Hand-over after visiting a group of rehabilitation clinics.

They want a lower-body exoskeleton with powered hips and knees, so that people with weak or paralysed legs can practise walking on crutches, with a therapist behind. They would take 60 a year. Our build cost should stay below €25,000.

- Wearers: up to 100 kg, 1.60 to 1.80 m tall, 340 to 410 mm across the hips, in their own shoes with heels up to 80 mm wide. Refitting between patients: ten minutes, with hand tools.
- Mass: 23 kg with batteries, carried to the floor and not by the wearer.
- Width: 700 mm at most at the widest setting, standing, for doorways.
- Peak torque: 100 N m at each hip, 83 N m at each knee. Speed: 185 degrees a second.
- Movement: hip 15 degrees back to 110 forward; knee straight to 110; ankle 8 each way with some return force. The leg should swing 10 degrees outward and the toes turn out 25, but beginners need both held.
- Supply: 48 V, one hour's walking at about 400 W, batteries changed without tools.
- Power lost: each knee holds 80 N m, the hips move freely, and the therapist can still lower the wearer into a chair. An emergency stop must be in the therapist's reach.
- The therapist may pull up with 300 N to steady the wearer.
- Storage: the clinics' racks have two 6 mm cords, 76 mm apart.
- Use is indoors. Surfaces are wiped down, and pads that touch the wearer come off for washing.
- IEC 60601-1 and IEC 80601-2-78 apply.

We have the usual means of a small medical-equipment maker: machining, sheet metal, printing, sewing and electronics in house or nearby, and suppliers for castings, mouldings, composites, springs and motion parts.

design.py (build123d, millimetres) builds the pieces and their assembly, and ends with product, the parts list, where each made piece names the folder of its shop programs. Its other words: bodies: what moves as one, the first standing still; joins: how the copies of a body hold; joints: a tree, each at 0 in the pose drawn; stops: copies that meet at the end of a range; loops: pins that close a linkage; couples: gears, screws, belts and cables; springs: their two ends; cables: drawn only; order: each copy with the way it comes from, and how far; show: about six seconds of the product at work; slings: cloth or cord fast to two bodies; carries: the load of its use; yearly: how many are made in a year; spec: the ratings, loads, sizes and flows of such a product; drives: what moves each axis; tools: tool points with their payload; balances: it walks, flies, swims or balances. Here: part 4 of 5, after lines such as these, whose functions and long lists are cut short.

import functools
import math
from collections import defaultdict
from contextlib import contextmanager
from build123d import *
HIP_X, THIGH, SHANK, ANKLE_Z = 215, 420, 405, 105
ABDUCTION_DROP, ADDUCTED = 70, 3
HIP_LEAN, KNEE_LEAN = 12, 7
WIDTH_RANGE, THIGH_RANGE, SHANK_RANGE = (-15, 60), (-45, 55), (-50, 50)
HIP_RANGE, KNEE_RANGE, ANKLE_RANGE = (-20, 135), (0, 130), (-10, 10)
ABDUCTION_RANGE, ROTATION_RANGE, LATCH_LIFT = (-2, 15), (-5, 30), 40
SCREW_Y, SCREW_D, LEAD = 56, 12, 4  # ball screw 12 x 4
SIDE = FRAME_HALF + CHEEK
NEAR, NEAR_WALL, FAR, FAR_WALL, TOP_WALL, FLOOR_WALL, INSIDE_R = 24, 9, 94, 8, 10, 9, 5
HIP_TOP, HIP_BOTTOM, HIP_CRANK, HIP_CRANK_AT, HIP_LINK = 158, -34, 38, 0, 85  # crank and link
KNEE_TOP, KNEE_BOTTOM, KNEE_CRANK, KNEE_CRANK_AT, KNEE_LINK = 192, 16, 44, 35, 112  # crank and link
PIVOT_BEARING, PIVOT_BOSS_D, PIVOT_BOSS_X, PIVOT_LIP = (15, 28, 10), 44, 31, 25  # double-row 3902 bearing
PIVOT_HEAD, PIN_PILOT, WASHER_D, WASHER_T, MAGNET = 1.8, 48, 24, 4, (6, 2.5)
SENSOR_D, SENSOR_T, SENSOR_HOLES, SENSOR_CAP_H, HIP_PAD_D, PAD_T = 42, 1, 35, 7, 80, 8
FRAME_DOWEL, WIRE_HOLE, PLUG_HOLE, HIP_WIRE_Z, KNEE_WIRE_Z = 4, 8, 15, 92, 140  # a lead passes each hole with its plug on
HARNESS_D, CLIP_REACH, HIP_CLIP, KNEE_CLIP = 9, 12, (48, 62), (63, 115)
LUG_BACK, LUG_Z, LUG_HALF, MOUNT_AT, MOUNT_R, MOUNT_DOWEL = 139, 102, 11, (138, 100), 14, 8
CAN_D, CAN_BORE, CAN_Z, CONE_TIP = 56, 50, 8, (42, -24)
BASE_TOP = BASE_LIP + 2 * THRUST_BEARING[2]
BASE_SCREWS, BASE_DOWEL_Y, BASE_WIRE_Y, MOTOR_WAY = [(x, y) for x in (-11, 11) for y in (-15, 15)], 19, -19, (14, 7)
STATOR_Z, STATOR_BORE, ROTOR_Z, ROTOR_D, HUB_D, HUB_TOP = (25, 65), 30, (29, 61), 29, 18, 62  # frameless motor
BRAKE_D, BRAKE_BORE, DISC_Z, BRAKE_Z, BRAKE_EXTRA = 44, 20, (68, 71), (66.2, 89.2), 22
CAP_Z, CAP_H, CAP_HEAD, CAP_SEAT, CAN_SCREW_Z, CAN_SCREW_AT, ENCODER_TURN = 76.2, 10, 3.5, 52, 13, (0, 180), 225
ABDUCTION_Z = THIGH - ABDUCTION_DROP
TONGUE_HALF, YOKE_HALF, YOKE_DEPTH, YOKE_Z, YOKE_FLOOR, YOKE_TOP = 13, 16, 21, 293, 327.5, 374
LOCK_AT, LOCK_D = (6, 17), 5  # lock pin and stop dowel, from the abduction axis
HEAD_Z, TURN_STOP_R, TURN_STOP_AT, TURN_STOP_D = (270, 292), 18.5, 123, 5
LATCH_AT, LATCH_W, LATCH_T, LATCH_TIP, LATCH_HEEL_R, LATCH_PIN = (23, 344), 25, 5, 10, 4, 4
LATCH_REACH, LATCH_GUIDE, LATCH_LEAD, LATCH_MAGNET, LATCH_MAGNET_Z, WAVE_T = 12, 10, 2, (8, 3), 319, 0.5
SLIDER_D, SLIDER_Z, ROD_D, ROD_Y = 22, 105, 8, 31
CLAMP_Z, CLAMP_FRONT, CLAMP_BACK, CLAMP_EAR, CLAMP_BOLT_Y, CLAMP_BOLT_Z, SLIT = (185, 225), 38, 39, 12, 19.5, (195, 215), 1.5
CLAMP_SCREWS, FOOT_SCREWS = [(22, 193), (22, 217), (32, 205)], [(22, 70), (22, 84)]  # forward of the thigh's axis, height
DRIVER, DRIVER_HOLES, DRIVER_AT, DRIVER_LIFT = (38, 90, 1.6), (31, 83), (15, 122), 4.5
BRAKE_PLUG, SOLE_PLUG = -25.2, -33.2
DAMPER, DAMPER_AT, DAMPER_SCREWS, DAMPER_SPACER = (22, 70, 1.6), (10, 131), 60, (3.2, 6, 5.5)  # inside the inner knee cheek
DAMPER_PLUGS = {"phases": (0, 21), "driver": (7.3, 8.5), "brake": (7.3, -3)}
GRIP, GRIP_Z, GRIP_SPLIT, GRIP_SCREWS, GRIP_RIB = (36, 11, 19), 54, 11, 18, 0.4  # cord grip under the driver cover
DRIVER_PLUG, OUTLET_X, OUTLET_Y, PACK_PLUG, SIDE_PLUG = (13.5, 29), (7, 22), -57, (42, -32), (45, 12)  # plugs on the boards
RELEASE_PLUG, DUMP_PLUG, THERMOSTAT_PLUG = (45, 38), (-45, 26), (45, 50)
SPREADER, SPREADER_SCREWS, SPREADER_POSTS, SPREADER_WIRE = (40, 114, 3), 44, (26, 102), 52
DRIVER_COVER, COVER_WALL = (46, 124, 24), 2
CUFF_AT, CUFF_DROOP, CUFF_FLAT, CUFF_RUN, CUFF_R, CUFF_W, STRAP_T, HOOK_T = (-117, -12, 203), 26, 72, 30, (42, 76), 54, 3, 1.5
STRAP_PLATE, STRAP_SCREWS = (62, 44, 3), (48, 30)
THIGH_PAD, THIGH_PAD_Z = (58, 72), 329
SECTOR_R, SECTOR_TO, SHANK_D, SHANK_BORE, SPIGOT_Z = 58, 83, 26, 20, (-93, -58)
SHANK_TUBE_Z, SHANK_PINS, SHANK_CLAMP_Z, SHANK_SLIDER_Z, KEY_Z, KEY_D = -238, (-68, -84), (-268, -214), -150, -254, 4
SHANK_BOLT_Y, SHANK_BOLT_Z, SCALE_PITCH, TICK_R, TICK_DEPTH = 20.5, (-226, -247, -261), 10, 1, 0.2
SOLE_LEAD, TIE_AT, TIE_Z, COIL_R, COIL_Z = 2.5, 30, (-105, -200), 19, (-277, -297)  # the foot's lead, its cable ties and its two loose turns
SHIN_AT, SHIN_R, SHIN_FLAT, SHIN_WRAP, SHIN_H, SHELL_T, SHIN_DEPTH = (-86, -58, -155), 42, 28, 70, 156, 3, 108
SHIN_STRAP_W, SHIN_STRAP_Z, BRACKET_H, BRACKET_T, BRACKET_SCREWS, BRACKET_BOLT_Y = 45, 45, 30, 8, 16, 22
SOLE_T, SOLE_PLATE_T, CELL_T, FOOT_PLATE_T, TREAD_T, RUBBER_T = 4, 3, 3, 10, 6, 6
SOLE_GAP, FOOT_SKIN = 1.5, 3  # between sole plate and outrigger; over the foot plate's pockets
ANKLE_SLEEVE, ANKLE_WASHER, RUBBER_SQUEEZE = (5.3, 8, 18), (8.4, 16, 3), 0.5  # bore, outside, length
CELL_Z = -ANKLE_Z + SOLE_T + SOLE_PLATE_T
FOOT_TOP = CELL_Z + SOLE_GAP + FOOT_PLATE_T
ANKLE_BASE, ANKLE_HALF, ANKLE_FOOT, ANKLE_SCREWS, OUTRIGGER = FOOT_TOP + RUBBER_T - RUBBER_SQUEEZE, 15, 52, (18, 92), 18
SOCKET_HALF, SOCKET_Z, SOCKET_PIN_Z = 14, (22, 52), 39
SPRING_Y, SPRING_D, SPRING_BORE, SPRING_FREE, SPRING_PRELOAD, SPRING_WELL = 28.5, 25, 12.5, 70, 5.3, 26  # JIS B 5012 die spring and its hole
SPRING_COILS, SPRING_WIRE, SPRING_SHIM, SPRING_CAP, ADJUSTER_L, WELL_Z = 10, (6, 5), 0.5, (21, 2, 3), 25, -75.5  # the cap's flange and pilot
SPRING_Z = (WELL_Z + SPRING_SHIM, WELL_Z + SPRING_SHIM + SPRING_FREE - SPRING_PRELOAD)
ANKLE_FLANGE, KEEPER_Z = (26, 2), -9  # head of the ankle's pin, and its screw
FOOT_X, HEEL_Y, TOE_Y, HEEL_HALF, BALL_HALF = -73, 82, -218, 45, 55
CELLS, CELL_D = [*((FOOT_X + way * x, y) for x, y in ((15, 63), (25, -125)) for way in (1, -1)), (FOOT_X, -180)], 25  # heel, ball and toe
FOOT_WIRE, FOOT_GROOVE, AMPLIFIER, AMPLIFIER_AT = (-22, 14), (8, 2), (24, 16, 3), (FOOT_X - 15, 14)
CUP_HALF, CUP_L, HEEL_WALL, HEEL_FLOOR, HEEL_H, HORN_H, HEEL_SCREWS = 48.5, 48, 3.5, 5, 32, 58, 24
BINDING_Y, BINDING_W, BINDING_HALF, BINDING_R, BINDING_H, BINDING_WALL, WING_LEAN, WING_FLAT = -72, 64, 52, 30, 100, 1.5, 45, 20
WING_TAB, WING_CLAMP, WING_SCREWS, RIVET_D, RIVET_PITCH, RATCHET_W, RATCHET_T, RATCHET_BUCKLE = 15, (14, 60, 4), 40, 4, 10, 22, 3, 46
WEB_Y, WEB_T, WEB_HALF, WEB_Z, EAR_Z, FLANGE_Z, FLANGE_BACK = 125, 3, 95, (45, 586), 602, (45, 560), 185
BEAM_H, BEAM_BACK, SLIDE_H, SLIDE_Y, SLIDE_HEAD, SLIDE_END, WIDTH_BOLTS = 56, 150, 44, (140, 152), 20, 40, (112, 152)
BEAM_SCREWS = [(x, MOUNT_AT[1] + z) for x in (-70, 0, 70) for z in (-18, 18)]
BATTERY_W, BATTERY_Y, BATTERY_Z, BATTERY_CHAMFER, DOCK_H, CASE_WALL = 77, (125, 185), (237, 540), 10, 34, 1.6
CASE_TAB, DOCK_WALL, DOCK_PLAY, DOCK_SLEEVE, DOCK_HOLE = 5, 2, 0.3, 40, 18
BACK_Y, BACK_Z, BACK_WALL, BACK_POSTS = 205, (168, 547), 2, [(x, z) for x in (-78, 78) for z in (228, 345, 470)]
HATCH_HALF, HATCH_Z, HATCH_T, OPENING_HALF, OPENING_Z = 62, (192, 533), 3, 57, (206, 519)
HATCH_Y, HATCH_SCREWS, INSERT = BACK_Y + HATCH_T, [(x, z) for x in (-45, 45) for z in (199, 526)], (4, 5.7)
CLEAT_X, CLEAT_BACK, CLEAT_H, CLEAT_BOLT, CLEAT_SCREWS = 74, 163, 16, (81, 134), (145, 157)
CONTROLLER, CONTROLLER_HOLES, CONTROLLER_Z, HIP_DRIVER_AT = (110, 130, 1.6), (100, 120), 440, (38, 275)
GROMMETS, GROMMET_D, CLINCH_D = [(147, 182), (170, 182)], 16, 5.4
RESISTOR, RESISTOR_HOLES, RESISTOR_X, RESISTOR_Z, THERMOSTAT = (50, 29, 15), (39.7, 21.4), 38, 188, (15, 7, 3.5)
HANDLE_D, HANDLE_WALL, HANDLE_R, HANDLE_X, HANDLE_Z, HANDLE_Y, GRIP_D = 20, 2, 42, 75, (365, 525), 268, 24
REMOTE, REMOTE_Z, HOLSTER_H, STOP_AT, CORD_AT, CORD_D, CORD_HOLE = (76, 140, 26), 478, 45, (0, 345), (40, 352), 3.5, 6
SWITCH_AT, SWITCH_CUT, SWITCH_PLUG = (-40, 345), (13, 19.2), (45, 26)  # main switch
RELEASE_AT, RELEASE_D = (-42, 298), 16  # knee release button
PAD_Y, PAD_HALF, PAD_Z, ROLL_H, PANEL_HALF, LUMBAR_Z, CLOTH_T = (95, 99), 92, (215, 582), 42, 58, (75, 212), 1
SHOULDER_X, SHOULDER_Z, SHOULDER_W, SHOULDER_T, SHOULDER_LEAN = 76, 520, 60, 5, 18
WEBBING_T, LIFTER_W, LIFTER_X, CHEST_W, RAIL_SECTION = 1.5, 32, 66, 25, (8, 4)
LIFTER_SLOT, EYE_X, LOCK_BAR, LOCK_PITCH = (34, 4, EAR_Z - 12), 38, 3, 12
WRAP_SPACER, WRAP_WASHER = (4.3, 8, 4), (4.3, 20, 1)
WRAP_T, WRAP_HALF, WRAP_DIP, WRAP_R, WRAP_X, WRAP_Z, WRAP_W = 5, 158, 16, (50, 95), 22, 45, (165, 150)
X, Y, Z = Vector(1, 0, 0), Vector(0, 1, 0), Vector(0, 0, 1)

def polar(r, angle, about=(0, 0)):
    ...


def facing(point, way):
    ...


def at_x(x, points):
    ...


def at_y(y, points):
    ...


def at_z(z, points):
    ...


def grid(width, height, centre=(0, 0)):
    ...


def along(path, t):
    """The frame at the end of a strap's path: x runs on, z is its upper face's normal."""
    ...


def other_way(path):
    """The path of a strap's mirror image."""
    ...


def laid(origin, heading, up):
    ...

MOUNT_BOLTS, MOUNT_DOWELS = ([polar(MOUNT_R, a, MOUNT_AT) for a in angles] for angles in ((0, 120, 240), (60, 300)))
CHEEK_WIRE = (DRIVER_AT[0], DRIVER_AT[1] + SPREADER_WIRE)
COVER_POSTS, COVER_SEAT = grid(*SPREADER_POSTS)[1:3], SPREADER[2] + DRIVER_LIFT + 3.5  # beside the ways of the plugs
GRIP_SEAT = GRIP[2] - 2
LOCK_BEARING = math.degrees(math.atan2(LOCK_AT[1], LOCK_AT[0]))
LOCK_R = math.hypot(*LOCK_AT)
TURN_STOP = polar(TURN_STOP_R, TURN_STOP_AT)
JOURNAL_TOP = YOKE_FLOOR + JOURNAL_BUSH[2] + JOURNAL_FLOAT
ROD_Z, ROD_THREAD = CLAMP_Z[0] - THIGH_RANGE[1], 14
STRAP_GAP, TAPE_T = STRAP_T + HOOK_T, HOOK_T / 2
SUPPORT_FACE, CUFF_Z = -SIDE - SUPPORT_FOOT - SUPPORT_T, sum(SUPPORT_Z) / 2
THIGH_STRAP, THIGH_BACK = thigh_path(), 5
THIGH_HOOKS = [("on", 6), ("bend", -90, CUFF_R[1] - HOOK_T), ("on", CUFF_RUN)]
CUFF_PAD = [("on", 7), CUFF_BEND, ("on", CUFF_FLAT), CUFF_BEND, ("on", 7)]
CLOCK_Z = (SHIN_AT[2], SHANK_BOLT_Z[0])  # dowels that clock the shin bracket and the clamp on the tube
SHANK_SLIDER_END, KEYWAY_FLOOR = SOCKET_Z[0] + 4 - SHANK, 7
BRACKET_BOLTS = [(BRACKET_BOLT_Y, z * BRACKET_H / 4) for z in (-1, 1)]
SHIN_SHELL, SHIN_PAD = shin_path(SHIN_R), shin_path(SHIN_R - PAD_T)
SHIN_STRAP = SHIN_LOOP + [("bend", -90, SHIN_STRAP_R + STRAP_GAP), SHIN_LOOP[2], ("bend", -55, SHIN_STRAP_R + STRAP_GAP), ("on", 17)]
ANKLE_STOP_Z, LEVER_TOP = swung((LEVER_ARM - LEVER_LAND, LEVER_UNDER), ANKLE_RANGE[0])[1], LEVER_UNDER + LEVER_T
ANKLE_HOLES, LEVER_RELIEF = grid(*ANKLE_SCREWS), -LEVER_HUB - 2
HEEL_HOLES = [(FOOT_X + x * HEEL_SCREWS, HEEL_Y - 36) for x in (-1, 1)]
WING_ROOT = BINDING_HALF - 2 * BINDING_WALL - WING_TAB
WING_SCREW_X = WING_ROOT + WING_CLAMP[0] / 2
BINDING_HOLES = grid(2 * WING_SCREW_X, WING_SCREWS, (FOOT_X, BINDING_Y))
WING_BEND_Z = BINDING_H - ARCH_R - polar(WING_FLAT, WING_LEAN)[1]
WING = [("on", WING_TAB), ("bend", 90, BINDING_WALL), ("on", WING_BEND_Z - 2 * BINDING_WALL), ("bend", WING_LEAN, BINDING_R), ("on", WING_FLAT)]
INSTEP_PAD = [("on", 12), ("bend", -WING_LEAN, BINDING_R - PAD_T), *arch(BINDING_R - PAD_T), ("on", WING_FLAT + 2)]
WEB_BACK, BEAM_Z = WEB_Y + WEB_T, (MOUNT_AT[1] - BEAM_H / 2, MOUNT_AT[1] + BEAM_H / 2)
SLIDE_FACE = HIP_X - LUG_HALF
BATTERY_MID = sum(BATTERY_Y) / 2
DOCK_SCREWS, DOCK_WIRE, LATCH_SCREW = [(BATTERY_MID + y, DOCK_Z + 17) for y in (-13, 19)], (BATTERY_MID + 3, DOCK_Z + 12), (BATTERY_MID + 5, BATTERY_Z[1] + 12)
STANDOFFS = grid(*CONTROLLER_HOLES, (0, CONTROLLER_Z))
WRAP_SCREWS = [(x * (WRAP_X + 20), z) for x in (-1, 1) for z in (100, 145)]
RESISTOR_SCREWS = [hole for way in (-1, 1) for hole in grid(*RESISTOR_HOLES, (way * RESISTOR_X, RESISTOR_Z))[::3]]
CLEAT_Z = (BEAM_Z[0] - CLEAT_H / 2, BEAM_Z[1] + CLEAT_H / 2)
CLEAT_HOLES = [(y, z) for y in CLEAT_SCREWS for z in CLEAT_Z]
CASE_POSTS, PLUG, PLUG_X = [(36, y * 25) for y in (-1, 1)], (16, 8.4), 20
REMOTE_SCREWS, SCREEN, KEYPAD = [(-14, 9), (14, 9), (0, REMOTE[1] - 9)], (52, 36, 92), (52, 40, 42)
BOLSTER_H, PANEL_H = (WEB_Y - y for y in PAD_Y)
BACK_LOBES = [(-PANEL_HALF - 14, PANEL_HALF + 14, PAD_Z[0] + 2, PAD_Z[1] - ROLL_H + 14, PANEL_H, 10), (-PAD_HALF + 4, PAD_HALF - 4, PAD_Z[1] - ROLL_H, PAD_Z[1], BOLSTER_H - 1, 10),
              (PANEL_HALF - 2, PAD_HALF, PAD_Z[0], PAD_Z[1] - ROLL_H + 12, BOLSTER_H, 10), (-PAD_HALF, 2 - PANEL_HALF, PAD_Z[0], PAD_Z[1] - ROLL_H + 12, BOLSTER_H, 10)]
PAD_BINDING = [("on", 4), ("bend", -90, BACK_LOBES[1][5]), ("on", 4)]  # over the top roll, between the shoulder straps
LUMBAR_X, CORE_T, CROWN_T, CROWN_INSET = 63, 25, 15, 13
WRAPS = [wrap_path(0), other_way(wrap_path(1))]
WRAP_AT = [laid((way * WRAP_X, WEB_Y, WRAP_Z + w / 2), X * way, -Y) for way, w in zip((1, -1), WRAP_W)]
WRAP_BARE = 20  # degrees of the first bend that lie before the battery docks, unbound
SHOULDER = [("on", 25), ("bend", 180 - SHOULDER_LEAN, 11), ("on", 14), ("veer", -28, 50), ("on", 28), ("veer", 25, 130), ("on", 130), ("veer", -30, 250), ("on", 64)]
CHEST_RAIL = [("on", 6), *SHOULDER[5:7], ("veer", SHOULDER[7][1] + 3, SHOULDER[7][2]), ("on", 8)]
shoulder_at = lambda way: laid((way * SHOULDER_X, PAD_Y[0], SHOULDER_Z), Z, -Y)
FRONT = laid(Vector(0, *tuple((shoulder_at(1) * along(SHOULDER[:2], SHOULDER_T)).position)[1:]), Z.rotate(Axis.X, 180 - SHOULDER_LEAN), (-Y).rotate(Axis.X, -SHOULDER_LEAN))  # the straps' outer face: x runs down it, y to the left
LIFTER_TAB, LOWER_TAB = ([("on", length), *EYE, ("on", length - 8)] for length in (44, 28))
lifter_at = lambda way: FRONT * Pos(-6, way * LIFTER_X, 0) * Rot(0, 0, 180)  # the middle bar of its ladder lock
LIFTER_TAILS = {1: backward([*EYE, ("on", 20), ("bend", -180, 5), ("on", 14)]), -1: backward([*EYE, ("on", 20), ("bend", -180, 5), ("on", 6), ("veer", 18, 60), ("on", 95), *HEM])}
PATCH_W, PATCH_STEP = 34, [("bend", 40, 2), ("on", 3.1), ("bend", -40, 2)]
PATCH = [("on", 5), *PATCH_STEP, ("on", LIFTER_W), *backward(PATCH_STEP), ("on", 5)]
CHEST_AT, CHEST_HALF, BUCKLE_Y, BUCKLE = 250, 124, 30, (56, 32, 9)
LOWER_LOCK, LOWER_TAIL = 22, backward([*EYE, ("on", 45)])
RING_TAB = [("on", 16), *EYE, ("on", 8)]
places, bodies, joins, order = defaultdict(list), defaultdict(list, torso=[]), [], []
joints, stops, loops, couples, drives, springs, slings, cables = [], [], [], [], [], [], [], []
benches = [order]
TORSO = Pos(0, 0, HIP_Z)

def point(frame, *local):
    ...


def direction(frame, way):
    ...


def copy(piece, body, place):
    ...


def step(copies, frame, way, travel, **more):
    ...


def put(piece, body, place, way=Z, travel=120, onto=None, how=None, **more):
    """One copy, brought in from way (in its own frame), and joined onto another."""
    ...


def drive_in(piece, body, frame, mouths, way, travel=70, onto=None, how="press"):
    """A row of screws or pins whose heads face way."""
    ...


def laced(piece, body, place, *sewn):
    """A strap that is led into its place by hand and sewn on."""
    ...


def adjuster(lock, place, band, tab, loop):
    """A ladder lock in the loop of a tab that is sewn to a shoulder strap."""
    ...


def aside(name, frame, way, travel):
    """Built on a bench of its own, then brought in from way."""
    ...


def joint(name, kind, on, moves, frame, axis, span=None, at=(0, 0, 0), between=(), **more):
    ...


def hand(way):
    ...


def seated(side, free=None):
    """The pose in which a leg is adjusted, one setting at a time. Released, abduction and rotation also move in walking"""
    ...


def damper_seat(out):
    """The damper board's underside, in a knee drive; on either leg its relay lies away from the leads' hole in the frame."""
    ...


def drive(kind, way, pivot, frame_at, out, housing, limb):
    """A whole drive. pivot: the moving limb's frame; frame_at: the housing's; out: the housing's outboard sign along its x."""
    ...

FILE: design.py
def driver(body, seat):
    """A driver board on its heat spreader."""
    plate = put("Heat spreader", body, seat, Z, 80)
    drive_in("Countersunk screw M3x6", body, seat, [(0, y * SPREADER_SCREWS / 2, SPREADER[2]) for y in (-1, 1)], Z, 80)
    put("Thermal pad", body, seat * Pos(0, 4.5, SPREADER[2] + DRIVER_LIFT - 1), Z, 80, plate, "glue")
    board = seat * Pos(0, 0, SPREADER[2] + DRIVER_LIFT)
    put("Driver board", body, board, Z, 80)
    drive_in("Cap screw M2.5x6", body, board, at_z(DRIVER[2], grid(*DRIVER_HOLES)), Z, 80)


def centred(path, t, move):
    """Brings the middle of one flat of a strap to the origin."""
    return (along(path[:move], t) * Pos(path[move][1] / 2, 0, 0)).inverse()


def foot(way, ankle):
    """Ankle and foot, with the lever that waits for the shank slider."""
    side = hand(way)
    body, shank, same = side + " foot", side + " lower shank", ankle * Rot(0, 0, 90 - 90 * way)
    here = lambda points, z: [(way * x, y, z) for x, y in points]
    flat = lambda z, t: ankle * (Pos(0, 0, z) if way > 0 else Pos(0, 0, z + t) * Rot(0, 180, 0))
    under_plate, sleeve_end, ceiling = FOOT_TOP - FOOT_PLATE_T, ANKLE_BASE - ANKLE_SLEEVE[2], FOOT_TOP - FOOT_SKIN
    plate = put("Foot plate " + side, body, ankle * Pos(0, 0, under_plate))
    drive_in("Sleeve 8x8", body, ankle, here([FOOT_WIRE], under_plate + FOOT_GROOVE[1]), Z, 20, plate)
    put("Ankle block", body, ankle * Pos(0, 0, (FOOT_TOP + ANKLE_BASE - RUBBER_T) / 2))
    housing = put("Ankle housing", body, same)
    for piece, z in (("Ankle sleeve", ANKLE_BASE), ("Ankle washer", under_plate + RUBBER_SQUEEZE / 2), ("Large washer M5", sleeve_end), ("Button screw M5x30", sleeve_end - 1.2)):
        drive_in(piece, body, ankle, here(ANKLE_HOLES, z), -Z, 35)
    put("Tread", body, flat(FOOT_TOP, TREAD_T), Z * way, 130, plate, "glue")
    put("Heel cup", body, ankle * Pos(way * FOOT_X, HEEL_Y, FOOT_TOP))
    drive_in("Countersunk screw M4x12", body, ankle, here(HEEL_HOLES, FOOT_TOP + HEEL_FLOOR), Z, 70)
    binding = ankle * Pos(way * FOOT_X, BINDING_Y, FOOT_TOP) * Rot(0, 0, 90 - 90 * way)
    tips = []
    for piece, turn in (("Outer wing", 0), ("Inner wing", 180)):
        wing = put(piece, body, root := binding * Rot(0, 0, turn) * Pos(WING_ROOT, 0, 0))
        bar = copy("Wing clamp", body, binding * Rot(0, 0, turn) * Pos(WING_SCREW_X, 0, BINDING_WALL))
        benches[-1].append({"put": [bar], "path": [[0, 0, 12], [0, -200, 0]]})
        tips.append(root * along(WING[:4], BINDING_WALL) * Rot(180, 0, 0))
    drive_in("Countersunk screw M4x8", body, ankle, here(BINDING_HOLES, ceiling), -Z, 30)
    step([copy("Ratchet strap", body, tips[1])], binding, Z, 120)
    for tip in tips:
        drive_in("Rivet", body, tip, [(WING_FLAT / 2, y * RIVET_PITCH / 2, RATCHET_T) for y in (-1, 1)], Z, 30)
    put("Instep pad", body, binding * laid((BINDING_WALL + PAD_T - BINDING_HALF, 0, WING_BEND_Z - INSTEP_PAD[0][1]), Z, -X), -Y * way, 200, wing, "glue")
    drive_in("Load cell", body, ankle, here(CELLS, CELL_Z + CELL_T), -Z, 20)
    put("Load-cell amplifier", body, ankle * Pos(*here([AMPLIFIER_AT], ceiling - AMPLIFIER[2])[0]), -Z, 20, plate, "glue")
    under = put("Sole plate " + side, body, ankle * Pos(0, 0, CELL_Z - SOLE_PLATE_T), -Z, 20)
    drive_in("Wave washer M5", body, ankle, here(CELLS, CELL_Z - SOLE_PLATE_T + WAVE_T), -Z, 20)
    drive_in("Shoulder screw", body, ankle, here(CELLS, CELL_Z - SOLE_PLATE_T), -Z, 20)
    put("Sole", body, flat(-ANKLE_Z, SOLE_T), Z * -way, 20, under, "glue")
    wells = lambda z: [(0, y * SPRING_Y, z) for y in (-1, 1)]
    drive_in("Spring shim", body, ankle, wells(WELL_Z), Z, 110)
    coils = drive_in("Ankle spring", body, ankle, wells(SPRING_Z[0]), Z, 110)
    drive_in("Spring cap", shank, ankle, wells(SPRING_Z[1]), Z, 50)
    with aside(side + " ankle lever", ankle, Z, 60):
        lever = put("Ankle lever", shank, same)
        put("Bush 10x12x20", shank, ankle * facing((-10, 0, 0), X), Z, 40, lever, "press")
    put("Ankle pin", body, same * laid((ANKLE_HALF, 0, 0), Z, X), Z, 50)
    drive_in("Button screw M3x6", body, same, [(ANKLE_HALF + ANKLE_FLANGE[1], 0, KEEPER_Z)], X, 20)
    drive_in("Spring adjuster", shank, ankle, wells(SPRING_Z[1] + SPRING_CAP[1] + ADJUSTER_L), Z, 70)  # these load the springs, once the pin is in
    drive_in("Thin nut M8", shank, ankle, wells(LEVER_TOP), Z, 60)
    joint(side + " ankle", "hinge", shank, body, ankle, -X, ANKLE_RANGE, between=[[lever, housing]] * 2, after=seated(side))  # it also flexes in stance, with the floor under it
    for coil, low, high in zip(coils, wells(SPRING_Z[0]), wells(SPRING_Z[1])):
        springs.append({"copy": coil, "from": [body, point(ankle, *low)], "to": [shank, point(ankle, *high)]})
    return lever


def shank(way, knee, ankle):
    side = hand(way)
    body, lower, out = side + " shank", side + " lower shank", X * way
    tube = put("Shank tube", body, knee)
    x, y, z = SHIN_AT
    with aside(side + " shin support", knee, -Z, 120):
        bracket = put("Shin bracket", body, knee * Pos(0, 0, z) * Rot(0, 90 - 90 * way, 0))
        shin = knee * laid((way * x, y, z), out, -Y)
        shell = put("Shin shell", body, shin * centred(SHIN_SHELL, SHELL_T, 2), Y, 200)
        drive_in("Button screw M4x10", body, knee, [(way * x, y, z + k * BRACKET_SCREWS / 2) for k in (-1, 1)], Y, 30)
    drive_in("Cap screw M5x16", body, knee, [(way * 9, u, z + v) for u, v in BRACKET_BOLTS], out, 30)
    put("Shin pad", body, shin * Pos(0, 0, -PAD_T) * centred(SHIN_PAD, PAD_T, 2), Y, 200, shell, "glue")
    for k in (-1, 1):
        band = laced("Shin strap", body, start := shin * Pos(-SHIN_FLAT / 2, k * SHIN_STRAP_Z, SHELL_T), shell)
        laced("Shin loop tape", body, start * Pos(0, 0, STRAP_T), band)
        laced("Shin hook tape", body, start * along(SHIN_STRAP[:-2], STRAP_T) * Pos(0, 0, -TAPE_T), band)
    for z in TIE_Z:
        benches[-1].append({"put": [tie := copy("Cable tie", body, knee * Pos(0, 0, z) * Rot(0, 0, 90 - way * (90 - TIE_AT)))], "in_place": "tied"})
        joins.append([tie, tube, "tie"])
    clamp = put("Shank clamp " + side, body, knee, -Z, 70, tube, "clamp")
    for collar, z in zip((bracket, clamp), CLOCK_Z):
        drive_in("Dowel 4x8", body, knee, [(way * (SHANK_BORE / 2 + 0.4), 0, z)], out, 20, collar)
    with aside(side + " ankle", knee, -Z, 150):
        lever = foot(way, ankle)
        slider = put("Shank slider", lower, knee * Rot(0, 0, 90 - 90 * way), Z, 60, lever, "glue")
        put("Dowel 5x28", lower, knee * facing((way * SOCKET_HALF, 0, SOCKET_PIN_Z - SHANK), -out), Z, 50, lever, "press")
    key = put("Dowel 4x10", body, knee * facing((-way * (KEYWAY_FLOOR + 0.5), 0, KEY_Z), -out), Z, 20, clamp, "press")
    drive_in("Cap screw M5x16", body, knee, [(way * 9, SHANK_BOLT_Y, z) for z in SHANK_BOLT_Z], out, 30)
    joint(side + " shank length", "slide", body, lower, knee, -Z, SHANK_RANGE, between=[[key, slider]] * 2, holds_by=[clamp, slider], after=seated(side))
    return tube


def upper_thigh(way, knee):
    """Slider, head and guide rod, with the yoke that turns on them."""
    side = hand(way)
    body, top, out = side + " upper thigh", side + " yoke", X * way
    slider = put("Thigh slider", body, knee * Rot(0, 0, 90 - 90 * way))
    head = put("Thigh head " + side, body, knee, Z, 80, slider, "glue")
    put("Dowel 5x28", body, knee * facing((-14 * way, 0, sum(HEAD_Z) / 2), out), Z, 50, head, "press")
    put("Guide rod", body, knee * Pos(0, ROD_Y, 0), -Z, 30)
    with aside(side + " yoke", knee, Z, 80):
        yoke = put("Hip yoke " + side, top, knee)
        put("Journal bush", top, knee * Pos(0, 0, YOKE_FLOOR), Z, 70, yoke, "press")
        put("Neck bush", top, knee * facing((0, 0, YOKE_Z), -Z), Z, 30, yoke, "press")
        stop = put("Dowel 5x12", top, knee * facing((way * TURN_STOP[0], TURN_STOP[1], YOKE_Z + 8), -Z), Z, 30, yoke, "press")
        put("Latch magnet", top, knee * facing((way * (YOKE_HALF - LATCH_MAGNET[1]), 0, LATCH_MAGNET_Z), out), Z, 20, yoke, "glue")
        latch = put("Rotation latch", side + " latch", knee * Rot(0, 0, 90 - 90 * way), X, 40)
        washers = [put("Wave washer M4", top, knee * laid((way * LATCH_AT[0], y * LATCH_W / 2, LATCH_AT[1]), out, Y * y), X, 20) for y in (-1, 1)]
        put("Dowel 4x36", top, knee * facing((way * LATCH_AT[0], -18, LATCH_AT[1]), Y), Z, 50, yoke, "press")
    put("Pivot washer", body, knee * Pos(0, 0, JOURNAL_TOP), Z, 60)
    put("Countersunk screw M6x16", body, knee * Pos(0, 0, JOURNAL_TOP + WASHER_T), Z, 70)
    joint(side + " latch", "hinge", top, side + " latch", knee, Y * -way, (0, LATCH_LIFT), (way * LATCH_AT[0], 0, LATCH_AT[1]), holds_by=[washers[0], latch])
    joint(side + " hip rotation", "hinge", top, body, knee, Z * way, ROTATION_RANGE, (0, 0, YOKE_Z), [[stop, head]] * 2, after={side + " latch": LATCH_LIFT, **seated(side, "hip rotation")}, holds_by=[latch, head])
    return slider, head, yoke


def leg(way):
    side = hand(way)
    hip, thigh, out = side + " hip", side + " thigh", X * way
    hip_at = TORSO * Pos(way * HIP_X, 0, 0)
    knee = hip_at * Pos(0, 0, -ABDUCTION_DROP) * Rot(0, way * ADDUCTED, 0) * Pos(0, 0, -ABDUCTION_Z)
    ankle = knee * Pos(0, 0, -SHANK) * Rot(0, -way * ADDUCTED, 0)
    hip_drive, knee_drive = hip_at * Rot(-HIP_LEAN, 0, 0), knee * Rot(KNEE_LEAN, 0, 0) * Rot(0, 0, 180)

    slide = put("Hip slide", hip, TORSO * Pos(0, 0, MOUNT_AT[1]) * Rot(0, 90 - 90 * way, 0), X, 130)
    bolts = [(way * x, MOUNT_AT[1]) for x in WIDTH_BOLTS]
    drive_in("Washer M8", "torso", TORSO, at_y(SLIDE_Y[1], bolts), Y, 60)
    inner, outer = drive_in("Cap screw M8x25", "torso", TORSO, at_y(SLIDE_Y[1] + 1.6, bolts), Y, 60)
    joint(side + " hip width", "slide", "torso", hip, TORSO, out, WIDTH_RANGE, (way * WIDTH_BOLTS[0], SLIDE_Y[0], MOUNT_AT[1]), [[slide, outer], [slide, inner]], holds_by=[slide, "Pelvic beam-1"])
    drive_in("Dowel 8x24", hip, TORSO, at_x(way * (SLIDE_FACE - 12), MOUNT_DOWELS), out, 40, slide)

    with aside(side + " leg", hip_at, out, 260):
        rocker = drive("Hip", way, hip_at, hip_drive, way, hip, side + " hip rocker")
        with aside(side + " thigh", knee, -Z, 80):
            spigot = drive("Knee", way, knee, knee_drive, -way, thigh, side + " shank")
            with aside(side + " thigh sleeve", knee, Y, 90):
                base = put("Tube foot", thigh, knee)
                tube = put("Thigh tube", thigh, knee, Z, 60, base, "glue")
                clamp = put("Thigh clamp " + side, thigh, knee, Z, 40)
            for x, screws in ((way, CLAMP_SCREWS + FOOT_SCREWS), (-way, FOOT_SCREWS)):
                drive_in("Countersunk screw M4x12", thigh, knee, [(x * SIDE, -f, z) for f, z in screws], X * x, 30)
            put("Thigh support " + side, thigh, knee, -out, 60)
            drive_in("Countersunk screw M4x20", thigh, knee, [(way * SUPPORT_FACE, -f, z) for f, z in CLAMP_SCREWS], -out, 50)
            seat = knee_drive * laid((-way * SIDE, *DRIVER_AT), Y * -way, X * -way)
            driver(thigh, seat)
            put("Driver cover", thigh, seat, Z, 40)
            drive_in("Cap screw M3x8", thigh, seat, at_z(COVER_SEAT, COVER_POSTS), Z, 40)
            grip = seat * Pos(0, GRIP_Z - DRIVER_AT[1], 0)
            put("Cord saddle", thigh, grip, Z, 30)
            put("Cord clamp", thigh, grip, Z, 30)
            drive_in("Cap screw M3x20", thigh, grip, [(x * GRIP_SCREWS / 2, 0, GRIP_SEAT) for x in (-1, 1)], Z, 30)
            with aside(side + " upper thigh", knee, Z, 140):
                slider, head, yoke = upper_thigh(way, knee)
            drive_in("Cap screw M5x20", thigh, knee, [(way * CLAMP_EAR, CLAMP_BOLT_Y, z) for z in CLAMP_BOLT_Z], out, 40)
            end = put("Stop washer", side + " upper thigh", knee * facing((0, ROD_Y, ROD_Z), -Z), Z, 20)
            put("Button screw M4x8", side + " upper thigh", knee * facing((0, ROD_Y, ROD_Z - 1), -Z), Z, 20)
            joint(side + " thigh length", "slide", side + " upper thigh", thigh, knee, -Z, THIGH_RANGE, (0, 0, CLAMP_Z[1]), [[head, clamp], [end, clamp]], holds_by=[clamp, slider], after=seated(side, "thigh length"))
            with aside(side + " shank", knee, -Z, 60):
                tube = shank(way, knee, ankle)
            joins.append([tube, spigot, "glue"])
            drive_in("Dowel 5x26", side + " shank", knee, [(-way * SHANK_D / 2, 0, z) for z in SHANK_PINS], out, 40, spigot)
        lock_at = lambda x, y: (x * way * LOCK_AT[0], y, LOCK_AT[1] - ABDUCTION_DROP)
        put("Dowel 10x40", side + " yoke", hip_at * facing((0, 20, -ABDUCTION_DROP), -Y), Z, 50, yoke, "press")
        stop = put("Dowel 5x40", side + " hip rocker", hip_at * facing(lock_at(-1, 20), -Y), Z, 45, rocker, "glue")  # retaining compound
        lock = put("Lock pin", side + " lock pin", knee * facing((way * polar(LOCK_R, LOCK_BEARING + ADDUCTED)[0], -YOKE_DEPTH, ABDUCTION_Z + polar(LOCK_R, LOCK_BEARING + ADDUCTED)[1]), -Y), Z, 50)
        joint(side + " lock pin", "slide", side + " yoke", side + " lock pin", hip_at, -Y, (0, 55), lock_at(1, 0), loose=True)  # its balls keep it in until its button is pressed
        joint(side + " hip abduction", "hinge", side + " hip rocker", side + " yoke", hip_at, Y * -way, ABDUCTION_RANGE, (0, 0, -ABDUCTION_DROP), [[stop, yoke]] * 2, holds_by=[lock, rocker], after=seated(side, "hip abduction"))
    drive_in("Button screw M8x35", hip, TORSO, at_x(way * (HIP_X + LUG_HALF), MOUNT_BOLTS), out, 60)

    put("Thigh pad", side + " yoke", knee * laid((-way * YOKE_HALF, 0, THIGH_PAD_Z), Y, -out), Z, 30, yoke, "glue")
    cuff = knee * laid((way * (SUPPORT_FACE - STRAP_T), CUFF_AT[1], CUFF_Z), Y, out)
    path = THIGH_STRAP if way > 0 else other_way(THIGH_STRAP)
    band = laced("Thigh strap " + side, thigh, start := cuff * centred(path, STRAP_T, THIGH_BACK))
    laced("Thigh hook tape", thigh, start * along(path[:1], STRAP_T) * Pos(-THIGH_HOOKS[0][1], 0, STRAP_T), band)
    put("Strap plate", thigh, cuff * Rot(180, 0, 0), Z, 20)
    drive_in("Countersunk screw M4x12", thigh, cuff, at_z(-STRAP_PLATE[2], grid(*STRAP_SCREWS)), -Z, 20)
    put("Cuff pad", thigh, cuff * Pos(0, 0, -PAD_T) * centred(CUFF_PAD, PAD_T, 2), -Z, 30, band, "glue")
    return hip_drive, knee_drive, knee, ankle

def torso():
    body = "torso"
    frame = put("Torso frame", body, TORSO)
    drive_in("Standoff M3x8", body, TORSO, at_y(WEB_Y, STANDOFFS), Y, 30, frame)
    benches[-1][-1]["from"] = direction(TORSO, -Y)
    put("Pelvic beam", body, TORSO, X, 280)
    drive_in("Button screw M6x12", body, TORSO, at_y(WEB_Y, BEAM_SCREWS), -Y, 30)
    drive_in("Clinch nut", body, TORSO, at_y(WEB_BACK, WRAP_SCREWS), Y, 70, frame)
    for way in (1, -1):
        resistor = put("Brake resistor", body, seat := TORSO * laid((way * RESISTOR_X, WEB_BACK, RESISTOR_Z), X, Y), Z, 80)
        put("Thermostat", body, seat * Pos(0, -RESISTOR_HOLES[1] / 2, 3), Z, 80, resistor, "glue")
    drive_in("Cap screw M3x6", body, TORSO, at_y(WEB_BACK + 3, RESISTOR_SCREWS), Y, 80)
    for way in (1, -1):
        for up, z in zip((-Z, Z), CLEAT_Z):
            put("Beam cleat", body, TORSO * Pos(0, 0, z) * Rot(0, 90 - 90 * way, 0), Y, 70)
            drive_in("Cap screw M6x25", body, TORSO, [Vector(way * CLEAT_BOLT[0], CLEAT_BOLT[1], z) + up * (CLEAT_H / 2)], up, 30)
        drive_in("Button screw M6x12", body, TORSO, at_x(way * WEB_HALF, CLEAT_HOLES), X * way, 30)
        drive_in("Clinch nut", body, TORSO, at_x(way * (WEB_HALF - WEB_T), [*DOCK_SCREWS, LATCH_SCREW]), X * -way, 20, frame)
        drive_in("Grommet", body, TORSO, at_x(way * WEB_HALF, GROMMETS), X * way, 20, frame, "snap")
        drive_in("Sleeve 18x3", body, TORSO, [(way * (WEB_HALF - WEB_T), *DOCK_WIRE)], X * way, 20, frame)
    for way in (1, -1):
        driver(body, TORSO * laid((way * HIP_DRIVER_AT[0], WEB_BACK, HIP_DRIVER_AT[1]), -X, Y))
    board = TORSO * laid((0, WEB_Y + 8, CONTROLLER_Z), -X, Y)
    put("Controller board", body, board, Z, 80)
    drive_in("Cap screw M3x6", body, board, at_z(CONTROLLER[2], grid(*CONTROLLER_HOLES)), Z, 80)
    with aside("back cover", TORSO, Y, 100):
        cover = put("Back cover", body, TORSO)
        drive_in("Insert M3", body, TORSO, at_y(BACK_Y, HATCH_SCREWS), Y, 20, cover)
    drive_in("Tapping screw 3.5x13", body, TORSO, at_y(WEB_Y, BACK_POSTS), -Y, 30)
    with aside("back hatch", TORSO, Y, 60):
        hatch = put("Back hatch", body, TORSO)
        button, switch, cord, release = (TORSO * laid(mouth, X, Y) for mouth in at_y(HATCH_Y, [STOP_AT, SWITCH_AT, CORD_AT, RELEASE_AT]))
        put("Stop button", body, button, Z, 50)
        put("Stop button nut", body, button * Pos(0, 0, -HATCH_T - 5), -Z, 50)
        put("Knee release", body, release, Z, 40)
        put("Knee release nut", body, release * Pos(0, 0, -HATCH_T - 3), -Z, 40)
        put("Main switch", body, switch, Z, 30, hatch, "snap")
        put("Cord grommet", body, cord, Z, 20, hatch, "snap")
    drive_in("Button screw M3x8", body, TORSO, at_y(HATCH_Y, HATCH_SCREWS), Y, 30)
    for way in (1, -1):
        side = hand(way)
        with aside(side + " handle", TORSO, Y, 110):
            handle = put("Handle", body, TORSO * Pos(way * HANDLE_X, 0, 0))
            grip = copy("Handle grip", body, TORSO * Pos(way * HANDLE_X, HANDLE_Y, 0))
            benches[-1].append({"put": [grip], "along": handle})
            joins.append([grip, handle, "glue"])
            for z in HANDLE_Z:
                put("Tube insert", body, TORSO * facing((way * HANDLE_X, WEB_BACK, z), Y), -Z, 30, handle, "glue")
        drive_in("Button screw M6x16", body, TORSO, [(way * HANDLE_X, WEB_Y, z) for z in HANDLE_Z], -Y, 30)
        bay = TORSO * Pos(way * WEB_HALF, BATTERY_MID, 0)
        with aside(side + " dock", bay, X * way, 40):
            dock = put("Battery dock " + side, body, bay)
            put("Battery socket", body, bay * Pos(way * PLUG_X, 0, BATTERY_Z[0] - 18), Z, 70, dock, "glue")
        drive_in("Cap screw M4x10", body, TORSO, at_x(way * (WEB_HALF + 5), DOCK_SCREWS), X * way, 90)
        pack = bay * Rot(0, 0, 90 - 90 * way)
        with aside(side + " battery", bay, Z, 60):
            case = put("Battery case", body, pack)
            put("Cell pack", body, pack * Pos(CASE_WALL, 0, BATTERY_Z[0] + 42), -Z, 310, case, "glue")
            with aside(side + " battery lid", bay, -Z, 30):
                lid = put("Battery lid", body, pack)
                put("Battery plug", body, pack * Pos(PLUG_X, 0, BATTERY_Z[0] - 6), Z, 30, lid, "glue")
            drive_in("Tapping screw 2.9x9.5", body, pack, at_z(BATTERY_Z[0], CASE_POSTS), -Z, 20)
        drive_in("Thumb screw", body, TORSO, [(way * (WEB_HALF + CASE_TAB), *LATCH_SCREW)], X * way, 20)
    remote = TORSO * laid((0, HATCH_Y, REMOTE_Z), -X, Y)
    with aside("hand controller", TORSO, Z, 60):
        case = put("Remote case", body, remote, Z, 40, hatch, "rests")
        put("Cord grommet", body, remote * facing((0, 0, REMOTE[2] / 2), -Y), Z, 20, case, "snap")
        face = remote * Pos(0, 0, REMOTE[2] - 2.5)
        with aside("remote lid", face, Z, 30):
            lid = put("Remote lid", body, face)
            put("Display", body, face * Pos(0, SCREEN[2], 0), -Z, 20, lid, "glue")
            put("Keypad", body, face * Pos(0, KEYPAD[2], 2.5), Z, 20, lid, "glue")
        drive_in("Tapping screw 2.9x9.5", body, face, at_z(1, REMOTE_SCREWS), Z, 20)
    return frame


def harness(frame):
    """Pads, those at the hips, thighs, shins and insteps too, lie on bonded hook tape and peel off for washing, and the chest strap slides on its rails; they count as glued and sewn"""
    body, on_web = "torso", TORSO * laid((0, WEB_Y, 0), X, -Y)
    wraps = [laced("Wrap " + hand(way), body, TORSO * at) for way, at in zip((1, -1), WRAP_AT)]
    for layer, way in enumerate((1, -1)):
        laced("Wrap binding " + hand(way), body, TORSO * WRAP_AT[layer] * along([WRAPS[layer][0], ("bend", WRAP_BARE, WRAP_R[0])], WRAP_T), wraps[layer])
    field = laced("Wrap loop tape", body, TORSO * WRAP_AT[0] * along(WRAPS[0][:5], WRAP_T) * Pos(0, 0, -TAPE_T), wraps[0])
    laced("Wrap hook tape", body, TORSO * WRAP_AT[1] * along(WRAPS[1][:7], WRAP_T) * Pos(0, 0, WRAP_T), wraps[1], field)
    for piece, height in (("Wrap spacer", 0), ("Wrap washer", WRAP_SPACER[2]), ("Button screw M4x10", WRAP_SPACER[2] + WRAP_WASHER[2])):
        drive_in(piece, body, TORSO, at_y(WEB_Y - height, WRAP_SCREWS), -Y, 20)
    for way, under in zip((1, -1), wraps):
        with aside(hand(way) + " lumbar pad", on_web, Z, 20):
            at = on_web * Pos(way * LUMBAR_X, 0, WRAP_T)
            foam = put("Lumbar foam", body, at, Z, 40, under, "glue")
            put("Lumbar crown", body, at * Pos(0, 0, CORE_T), Z, 40, foam, "glue")
            put("Lumbar cover", body, at, Z, 50, foam, "glue")
    laced("Seat flap", body, on_web * Pos(0, 0, WRAP_T), *wraps)
    liner = put("Liner", body, on_web, Z, 40, frame, "glue")
    foam = put("Back pad foam", body, on_web, Z, 40, liner, "glue")
    put("Bolster foam", body, on_web * Pos(0, 0, PANEL_H - CLOTH_T), Z, 40, foam, "glue")
    cover = put("Back pad cover", body, on_web, Z, 40, foam, "glue")
    laced("Pad binding", body, on_web * Pos(0, PAD_Z[1] - PAD_BINDING[1][2] - PAD_BINDING[0][1], BACK_LOBES[1][4]) * Rot(0, 0, 90), cover)
    rails = []
    for way in (1, -1):
        side, path = hand(way), SHOULDER if way > 0 else other_way(SHOULDER)
        start = TORSO * shoulder_at(way)
        band = laced("Shoulder strap " + side, body, start, cover)
        laced("Shoulder binding " + side, body, start * along(path[:1], SHOULDER_T), band)
        rail = start * along(path[:5], SHOULDER_T) * Pos(-CHEST_RAIL[0][1], 0, 0)
        rails.append(laced("Chest rail", body, rail * (Pos(0, 0, -RAIL_SECTION[1]) if way > 0 else Rot(180, 0, 0)), band))
        top, end = TORSO * lifter_at(way), start * along(path, SHOULDER_T) * Rot(180, 0, 0) * Pos(-LOWER_LOCK, 0, 0)
        lock, tab = adjuster("Ladder lock 32", top, band, "Lifter tab", LIFTER_TAB)
        joins.append([laced("Lifter strap " + side, body, top * along(LIFTER_TAILS[way], WEBBING_T).inverse(), lock), frame, "tie"])
        laced("Tab patch", body, top * Pos(-LOCK_PITCH - LIFTER_TAB[0][1] + PATCH_W / 2 - 4, 0, 0) * Rot(0, 0, 90) * Pos(-along(PATCH, WEBBING_T).position.X / 2, 0, 0), band, tab)
        lock, _ = adjuster("Ladder lock 25", end, band, "Lower tab", LOWER_TAB)
        laced("Lower strap", body, end * along(LOWER_TAIL, WEBBING_T).inverse(), wraps[way < 0], lock)
    chest = TORSO * FRONT * Pos(CHEST_AT, 0, RAIL_SECTION[1])
    sliders = [put("Rail slider", body, chest * Pos(0, way * (CHEST_HALF - RAIL_SECTION[0]), -RAIL_SECTION[1]), Z, 20) for way in (1, -1)]
    long = laced("Chest strap long", body, chest * Pos(0, -CHEST_HALF, 0) * Rot(0, 0, 90), rails[1], sliders[1])
    short = laced("Chest strap short", body, chest * Pos(0, CHEST_HALF, 0) * Rot(0, 0, -90), rails[0], sliders[0])
    buckle = put("Chest buckle", body, chest * Pos(0, BUCKLE_Y, WEBBING_T) * Rot(0, 0, 90), Z, 20)
    joins.extend([buckle, other, "sew"] for other in (long, short))
    laced("Chest tail", body, chest * Pos(0, BUCKLE_Y - BUCKLE[0] / 2, WEBBING_T) * Rot(0, 0, -90), long)
    for layer, move, u, v in D_RINGS:
        path = WRAPS[layer]
        part_way = [(path[move][0], u, *path[move][2:])]
        spot = TORSO * WRAP_AT[layer] * along(path[:move] + part_way, WRAP_T) * Pos(0, v, 0) * Rot(180, 0, 0) * Rot(0, 0, 180 * (move == 7))
        tab = copy("Ring tab", body, spot * Pos(-RING_TAB[0][1] / 2, 0, 0))
        step([tab, copy("D-ring", body, spot * Pos(RING_TAB[0][1] / 2, 0, WEBBING_T + RING_TAB[1][2]))], spot, Z, 20)
        joins.append([tab, wraps[layer], "sew"])


D_RINGS = [(1, 6, 22, -48), (1, 5, 62, 42), (1, 7, 18, -49), (1, 7, 28, 23)]  # wrap, move, how far along it, across

back_frame = torso()
harness(back_frame)
legs = {way: leg(way) for way in (1, -1)}


# ======================================================================== Cables
def cable(d, *points, finish="black rubber"):
    """points: (body, frame, place, heading), place and heading in that frame."""
    cables.append({"d": d, "finish": finish, "through": [[body, point(frame, *at), direction(frame, Vector(way).normalized())] for body, frame, at, way in points]})


def on(body, frame, hand_, *points):
    """Points of a left-hand cable; hand_ = -1 mirrors them."""
    return [(body, frame, (hand_ * at[0], *at[1:]), (hand_ * way[0], *way[1:])) for at, way in points]


UP, DOWN, FORWARD, BACK, OUT, IN = (0, 0, 1), (0, 0, -1), (0, -1, 0), (0, 1, 0), (1, 0, 0), (-1, 0, 0)
CONTROLLER_FACE, DRIVER_FACE = WEB_Y + 8 + CONTROLLER[2], SPREADER[2] + DRIVER_LIFT + DRIVER[2]


def motor_leads(body, frame, top, wire_z, extra):
    """The ends of a motor's power, encoder and brake leads: through the frame's near wall and the motor base, and up the stator's notch."""
    y, notch, board = SCREW_Y + BASE_WIRE_Y, SCREW_Y - CAN_BORE / 2 + 1.8, top + CAP_Z + extra
    inside = lambda x, back: [((x, NEAR, wire_z - 2), BACK), ((x, y + back, wire_z + 12), UP), ((x, y + back, top), UP), ((x, y + back, top + BASE_TOP - 2), UP)]
    past_stator = lambda x: [((x, notch, top + STATOR_Z[0] + 2), UP), ((x, notch, top + STATOR_Z[1] - 6), UP)]
    power = inside(-2.5, 0.5) + [((-2.5, y + 0.5, top + STATOR_Z[0]), UP)]
    encoder = inside(3.5, 0) + past_stator(1) + [((6, notch + 0.5, top + z), UP) for z in BRAKE_Z[:1] + (BRAKE_Z[1] - 8,) if extra] + [((1, notch, board - 3), UP), ((0, notch + 5, board + 2), BACK), ((6, SCREW_Y - 8, board + 1.5), (1, 1, 0))]
    brake = inside(1, -1) + past_stator(-1) + [((-6, notch + 0.5, top + BRAKE_Z[0] + 2), UP), ((-6, notch + 0.5, top + BRAKE_Z[0] + 11), UP), ((-6, SCREW_Y - BRAKE_D / 2 + 1, top + BRAKE_Z[0] + 17), (0, 1, 1))]
    return [on(body, frame, 1, *points) for points in (power, encoder, brake)]


def wire_side(way):
    side, (hip_drive, knee_drive, knee, ankle) = hand(way), legs[way]
    torso_ = lambda *points: on("torso", TORSO, way, *points)
    hip = lambda *points: on(side + " hip", hip_drive, way, *points)
    thigh = lambda *points: on(side + " thigh", knee_drive, -way, *points)
    foot_ = lambda *points: on(side + " foot", ankle, way, *points)
    (drive_y, z), (leg_y, _) = GROMMETS
    dx, dz, plug_y, card_y = *HIP_DRIVER_AT, CONTROLLER_FACE + 10, WEB_BACK + DRIVER_FACE + 3
    low, (plug_x, plug_z), clip_y, clip_z = CONTROLLER_Z + OUTLET_Y, DRIVER_PLUG, KNEE_CLIP[0] - CLIP_REACH, KNEE_CLIP[1]
    clip_x, (cy, cz), cover_z, card_x = SIDE + HARNESS_D / 2 + 1, DRIVER_AT, DRIVER_AT[1] - DRIVER_COVER[1] / 2, SIDE + DRIVER_FACE + 3

    # Battery: plus and minus, 2.5 mm2 each, from pack to plug and from socket to controller
    socket = WEB_HALF + PLUG_X
    for pole, finish in ((1, "red rubber"), (-1, "black rubber")):
        y, apart = DOCK_WIRE[0] + 1.7 * pole, 1.8 * pole
        cable(3.4, *torso_(((socket, BATTERY_MID + 2 * apart, BATTERY_Z[0] + 35), DOWN), ((socket, BATTERY_MID + 2 * apart, BATTERY_Z[0] + 10), DOWN)), finish=finish)
        cable(3.4, *torso_(((socket - 2, y, BATTERY_Z[0] - 20), IN), ((WEB_HALF - WEB_T, y, DOCK_WIRE[1]), IN), ((78, y, DOCK_WIRE[1]), IN), ((64, 160 + apart, 240), UP), ((66, 160 + apart, 325), UP), ((50, 168 + apart, 385), UP),
                           ((PACK_PLUG[0], plug_y, CONTROLLER_Z + PACK_PLUG[1] + 2 * apart), FORWARD)), finish=finish)
    # Controller to hip driver
    cable(5, *torso_(((OUTLET_X[0], plug_y, low), BACK), ((9, 160, low - 22), DOWN), ((7, 146, 300), DOWN), ((7, 146, 222), DOWN), ((22, 150, 208), OUT), ((dx, card_y, dz - 42), UP)))
    # Hip driver to its motor and both encoders
    power, encoder, _ = motor_leads(side + " hip", hip_drive, HIP_TOP, HIP_WIRE_Z, 0)
    cable(3.5, *torso_(((dx, card_y, dz + 30), UP), ((dx + 6, 156, dz + 58), BACK), ((60, 172, dz + 20), DOWN), ((62, 152, 212), DOWN), ((WEB_HALF - WEB_T, drive_y, z + 2), OUT), ((140, 143, z + 4), (1, -0.3, 0)), ((172, 95, 186), FORWARD), ((177, 35, 140), (0.1, -1, -1))),
          *hip(((-20, -8, HIP_WIRE_Z), (1, 0, 0))), *power)
    cable(2, *torso_(((dx - plug_x, card_y, dz + plug_z), BACK), ((dx, 166, dz + 12), DOWN), ((58, 155, 212), DOWN), ((WEB_HALF - WEB_T, drive_y + 3, z), OUT), ((140, 146, z + 3), (1, -0.3, 0)), ((172, 95, 183), FORWARD), ((177, 37, 138), (0.1, -1, -1))),
          *hip(((-20, -6, HIP_WIRE_Z - 2), (1, 0, 0))), *encoder)
    cable(2.5, *torso_(((dx + plug_x, card_y, dz + plug_z), BACK), ((68, 146, dz + 20), DOWN), ((67, 143, 228), DOWN), ((70, 146, 198), DOWN), ((WEB_HALF - WEB_T, drive_y, z - 2), OUT), ((140, 143, z - 2), (1, -0.3, 0)), ((172, 100, 170), (0.2, -1, -0.6))),
          *hip(((-SIDE - 3, 70, 45), DOWN), ((-PIVOT_BOSS_X - 2, SENSOR_D / 2 + 8, 0), FORWARD), ((-PIVOT_BOSS_X - 2.5, 12, 0), FORWARD)))
    # Leg harness: a loop in front of the hip and another beside the knee, into the knee driver
    cable(HARNESS_D, *torso_(((OUTLET_X[1], plug_y, low), BACK), ((24, 176, low - 35), DOWN), ((24, 180, 300), DOWN), ((30, 180, 225), DOWN), ((WEB_HALF - WEB_T - 8, leg_y, z), OUT), ((WEB_HALF + 8, leg_y, z), OUT), ((168, 128, 168), (0.4, -1, -0.4))),
          *hip(((-clip_x - 6, HIP_CLIP[0] + 30, HIP_CLIP[1] + CLIP_REACH + 6), (0.2, -1, -0.4)), ((-clip_x, HIP_CLIP[0], HIP_CLIP[1] + CLIP_REACH), FORWARD), ((-18, -46, 72), (0.25, -1, -0.4)), ((-2, -92, -12), (0.15, 0.1, -1))),
          *thigh(((20, 12, 270), (0.2, 0.2, -1)), ((33, 42, 185), (0, 0.3, -1)), ((clip_x + 2, clip_y, clip_z + 16), (-0.15, 0, -1)), ((clip_x, clip_y, clip_z), DOWN), ((clip_x + 2, clip_y + 1, clip_z - 16), (0.15, 0.1, -1)), ((34, 90, 15), DOWN), ((36, 62, -32), FORWARD), ((PIVOT_BOSS_X + 6, cy + 14, 8), (0, -0.3, 1)), ((SIDE + COVER_SEAT, cy, GRIP_Z - GRIP[1] / 2 - 2), UP), ((SIDE + COVER_SEAT, cy, cover_z + 2), UP), ((card_x, cy, cz - 42), UP)))
    # Knee driver to its motor, damper board and encoders; damper board to the brake, and to the driver's motor plug, which it shares
    hole_y, hole_z = CHEEK_WIRE
    through = thigh(((SIDE, hole_y, hole_z + 1.5), IN), ((8, hole_y + 3, hole_z - 17), DOWN))
    damper = lambda plug, high, heading: on(side + " thigh", knee_drive * damper_seat(-way), 1, ((*DAMPER_PLUGS[plug], DAMPER[2] + high), heading))
    power, encoder, brake = motor_leads(side + " thigh", knee_drive, KNEE_TOP, KNEE_WIRE_Z, BRAKE_EXTRA)
    cable(2.5, *thigh(((card_x + 3, cy - way * plug_x, cz + BRAKE_PLUG), OUT), ((card_x + 7, cy - way * 5, cz - 18), UP), ((card_x + 8, cy - 2, cz + 12), UP), ((card_x + 8, cy - 6, cz + 40), UP), ((SIDE, hole_y - 3, hole_z), IN), ((9, hole_y - 5, hole_z - 18), DOWN)),
          *damper("driver", 8, DOWN))
    cable(1.2, *damper("brake", 4, UP), *thigh(((7, hole_y, KNEE_WIRE_Z - 10), (0, 1, 1))), *brake)
    cable(3.5, *damper("phases", 11, UP), *thigh(*[((10, hole_y, DAMPER_AT[1] - 8), UP)] * (way > 0), ((11, hole_y + 1, hole_z - 12), UP), ((SIDE, hole_y + 3, hole_z + 4), OUT), ((card_x, cy + 2, cz + 30), DOWN)))
    cable(3.5, *thigh(((card_x, cy - 2, cz + 30), UP)), *through, *power)
    cable(2, *thigh(((card_x, cy + plug_x, cz + plug_z), UP), ((card_x + 5, cy + 2, cz + 41), (0, -1, 1)), ((SIDE, hole_y + 2, hole_z - 0.5), IN), ((8, hole_y + 6, hole_z - 17), DOWN)), *encoder)
    cable(2.5, *thigh(((card_x, cy - plug_x, cz + plug_z), UP), ((SIDE, hole_y - 1, hole_z - 2), IN), ((-SIDE + 5, hole_y - 1, hole_z - 1), IN), ((-SIDE - 4, hole_y + 2, hole_z - 14), DOWN), ((-SIDE - 3, 42, 30), DOWN), ((-PIVOT_BOSS_X - 2, SENSOR_D / 2 + 6, 0), FORWARD), ((-PIVOT_BOSS_X - 2.5, 12, 0), FORWARD)))
    # Knee driver to the sole's amplifier, and from there to the load cells
    gap, card, tied = CELL_Z + CELL_T / 2, FOOT_TOP - FOOT_SKIN - AMPLIFIER[2] / 2, polar((SHANK_D + SOLE_LEAD) / 2, TIE_AT)
    coil = [((*polar(COIL_R, -90 * k), COIL_Z[0] + (COIL_Z[1] - COIL_Z[0]) * (k - 1) / 8), (*polar(1, -90 * k - 90), -0.1)) for k in range(1, 10)]  # pays out as the shank is lengthened
    cable(SOLE_LEAD, *thigh(((card_x, cy + way * plug_x, cz + SOLE_PLUG), DOWN), ((SIDE + COVER_SEAT, cy + way * plug_x, cover_z + 6), DOWN), ((SIDE + COVER_SEAT, cy + way * plug_x, GRIP_Z - GRIP[1] / 2 - 2), DOWN), ((SIDE + 26, 2, 15), DOWN)),
          *on(side + " shank", knee, way, ((30, 8, -45), DOWN), ((*tied, TIE_Z[0]), DOWN), ((20, 9, SHIN_AT[2]), DOWN), ((*tied, TIE_Z[1]), DOWN), ((21, 10, SHANK_BOLT_Z[0]), DOWN), ((21, 4, SHANK_CLAMP_Z[0] + 6), (0, -0.3, -1)), *coil),
          *foot_(((-24, 0, 50), (0, 0.4, -1)), ((FOOT_WIRE[0], FOOT_WIRE[1], -10), DOWN), ((*FOOT_WIRE, FOOT_TOP + 6), DOWN), ((FOOT_WIRE[0] + 1, FOOT_WIRE[1], FOOT_TOP - 3), DOWN),
                 *(((x, FOOT_WIRE[1], gap + 0.3), IN) for x in (FOOT_WIRE[0] - 7, FOOT_X + 16)), ((AMPLIFIER_AT[0] + AMPLIFIER[0] / 2, AMPLIFIER_AT[1], card), IN)))
    for x, y in CELLS:
        on_, lane = math.copysign(1, y), AMPLIFIER_AT[0] + (x - FOOT_X) / 4
        start = [((lane, AMPLIFIER_AT[1] + on_ * AMPLIFIER[1] / 2, card), (0, on_, 0)), ((lane, AMPLIFIER_AT[1] + on_ * 20, gap), (0, on_, 0))]
        cable(1.2, *foot_(*start, *[((x, -100, gap), FORWARD)] * (y < 0), ((x, y - on_ * CELL_D / 2, gap), (0, on_, 0))))


def wire_back():
    """Stop button, main switch, knee release, brake resistors with their thermal switches, and the hand controller's coiled cord."""
    torso_, (x, z), mid = lambda *points: on("torso", TORSO, 1, *points), CORD_AT, HATCH_Y + REMOTE[2] / 2
    cable(3.5, *torso_(((0, HATCH_Y - 34, STOP_AT[1]), FORWARD), ((-10, 160, STOP_AT[1] + 25), UP), ((-30, 172, 425), UP), ((-SIDE_PLUG[0], CONTROLLER_FACE + 5, CONTROLLER_Z + SIDE_PLUG[1]), FORWARD)))
    cable(2.5, *torso_(((SWITCH_AT[0], HATCH_Y - 14, SWITCH_AT[1]), FORWARD), ((SWITCH_AT[0], 182, SWITCH_AT[1] + 30), UP), ((SWITCH_AT[0], 182, 440), UP), ((-SWITCH_PLUG[0], CONTROLLER_FACE + 5, CONTROLLER_Z + SWITCH_PLUG[1]), FORWARD)))
    cable(2.5, *torso_(((RELEASE_AT[0], HATCH_Y - 24, RELEASE_AT[1]), FORWARD), ((-48, 176, RELEASE_AT[1] + 25), UP), ((-48, 186, 440), UP), ((-RELEASE_PLUG[0], CONTROLLER_FACE + 5, CONTROLLER_Z + RELEASE_PLUG[1]), FORWARD)))
    tag_y, tag, switch = WEB_BACK + RESISTOR[2] / 2, RESISTOR[0] / 2 + 9, (WEB_BACK + 3 + THERMOSTAT[2] / 2, RESISTOR_Z + RESISTOR_HOLES[1] / 2)
    rising = lambda x: [((x, 168, 245), UP), ((x, 166, 300), UP), ((14 + x, 168, 345), UP), ((34 + x, 166, 440), UP), ((-DUMP_PLUG[0], CONTROLLER_FACE + 10, CONTROLLER_Z + DUMP_PLUG[1] + x), FORWARD)]
    for way in (1, -1):  # the inner tags to one pole of the plug, the outer tags to the other
        cable(2, *torso_(((way * (RESISTOR_X - tag), tag_y, RESISTOR_Z), (-way, 1, 0)), ((-2, 160, RESISTOR_Z + 8), (0, 1, 0.5)), *rising(-2) * (way > 0)))
        cable(2, *torso_(((way * (RESISTOR_X + tag), tag_y, RESISTOR_Z), (way, 0.5, 0)), ((way * (RESISTOR_X + tag), 160, RESISTOR_Z - 8), (-way, 0.5, 0)), ((2, 166, RESISTOR_Z + 12), UP), *rising(2) * (way > 0)))
    end = RESISTOR_X - THERMOSTAT[0] / 2
    cable(1.2, *torso_(((end, *switch), IN), ((0, 148, switch[1]), IN), ((-end, *switch), IN)))
    cable(2, *torso_(((-end - THERMOSTAT[0], *switch), (-1, 1, 0)), ((-46, 162, 215), UP), ((-44, 166, 300), UP), ((-52, 172, 440), UP), ((-THERMOSTAT_PLUG[0], CONTROLLER_FACE + 8, CONTROLLER_Z + THERMOSTAT_PLUG[1]), FORWARD)))
    coil = [((*polar(8, 120 * k, (0, mid + 2)), 385 + 2.5 * k), (*polar(1, 120 * k + 90), 0.15)) for k in range(25)]
    cable(CORD_D, *torso_(((SIDE_PLUG[0], CONTROLLER_FACE + 5, CONTROLLER_Z + SIDE_PLUG[1]), BACK), ((x, 180, 410), DOWN), ((x, BACK_Y - 4, z), BACK), ((x, HATCH_Y + 2, z), BACK), ((x - 8, mid + 2, z + 6), (-1, 0.3, 0.3)), ((20, mid - 8, 378), (-1, 0, 0.5)), *coil,
                       ((0, mid, REMOTE_Z - 8), UP), ((0, mid, REMOTE_Z + 20), UP), ((0, mid + 5, REMOTE_Z + SCREEN[2] - SCREEN[1] / 2 - 4), UP)))
    cable(0.3, *torso_(((0, HATCH_Y + REMOTE[2], REMOTE_Z + KEYPAD[2]), FORWARD), ((0, mid + 6, REMOTE_Z + SCREEN[2] - SCREEN[1] / 2 - 4), UP)))


for leg_side in (1, -1):
    wire_side(leg_side)
wire_back()
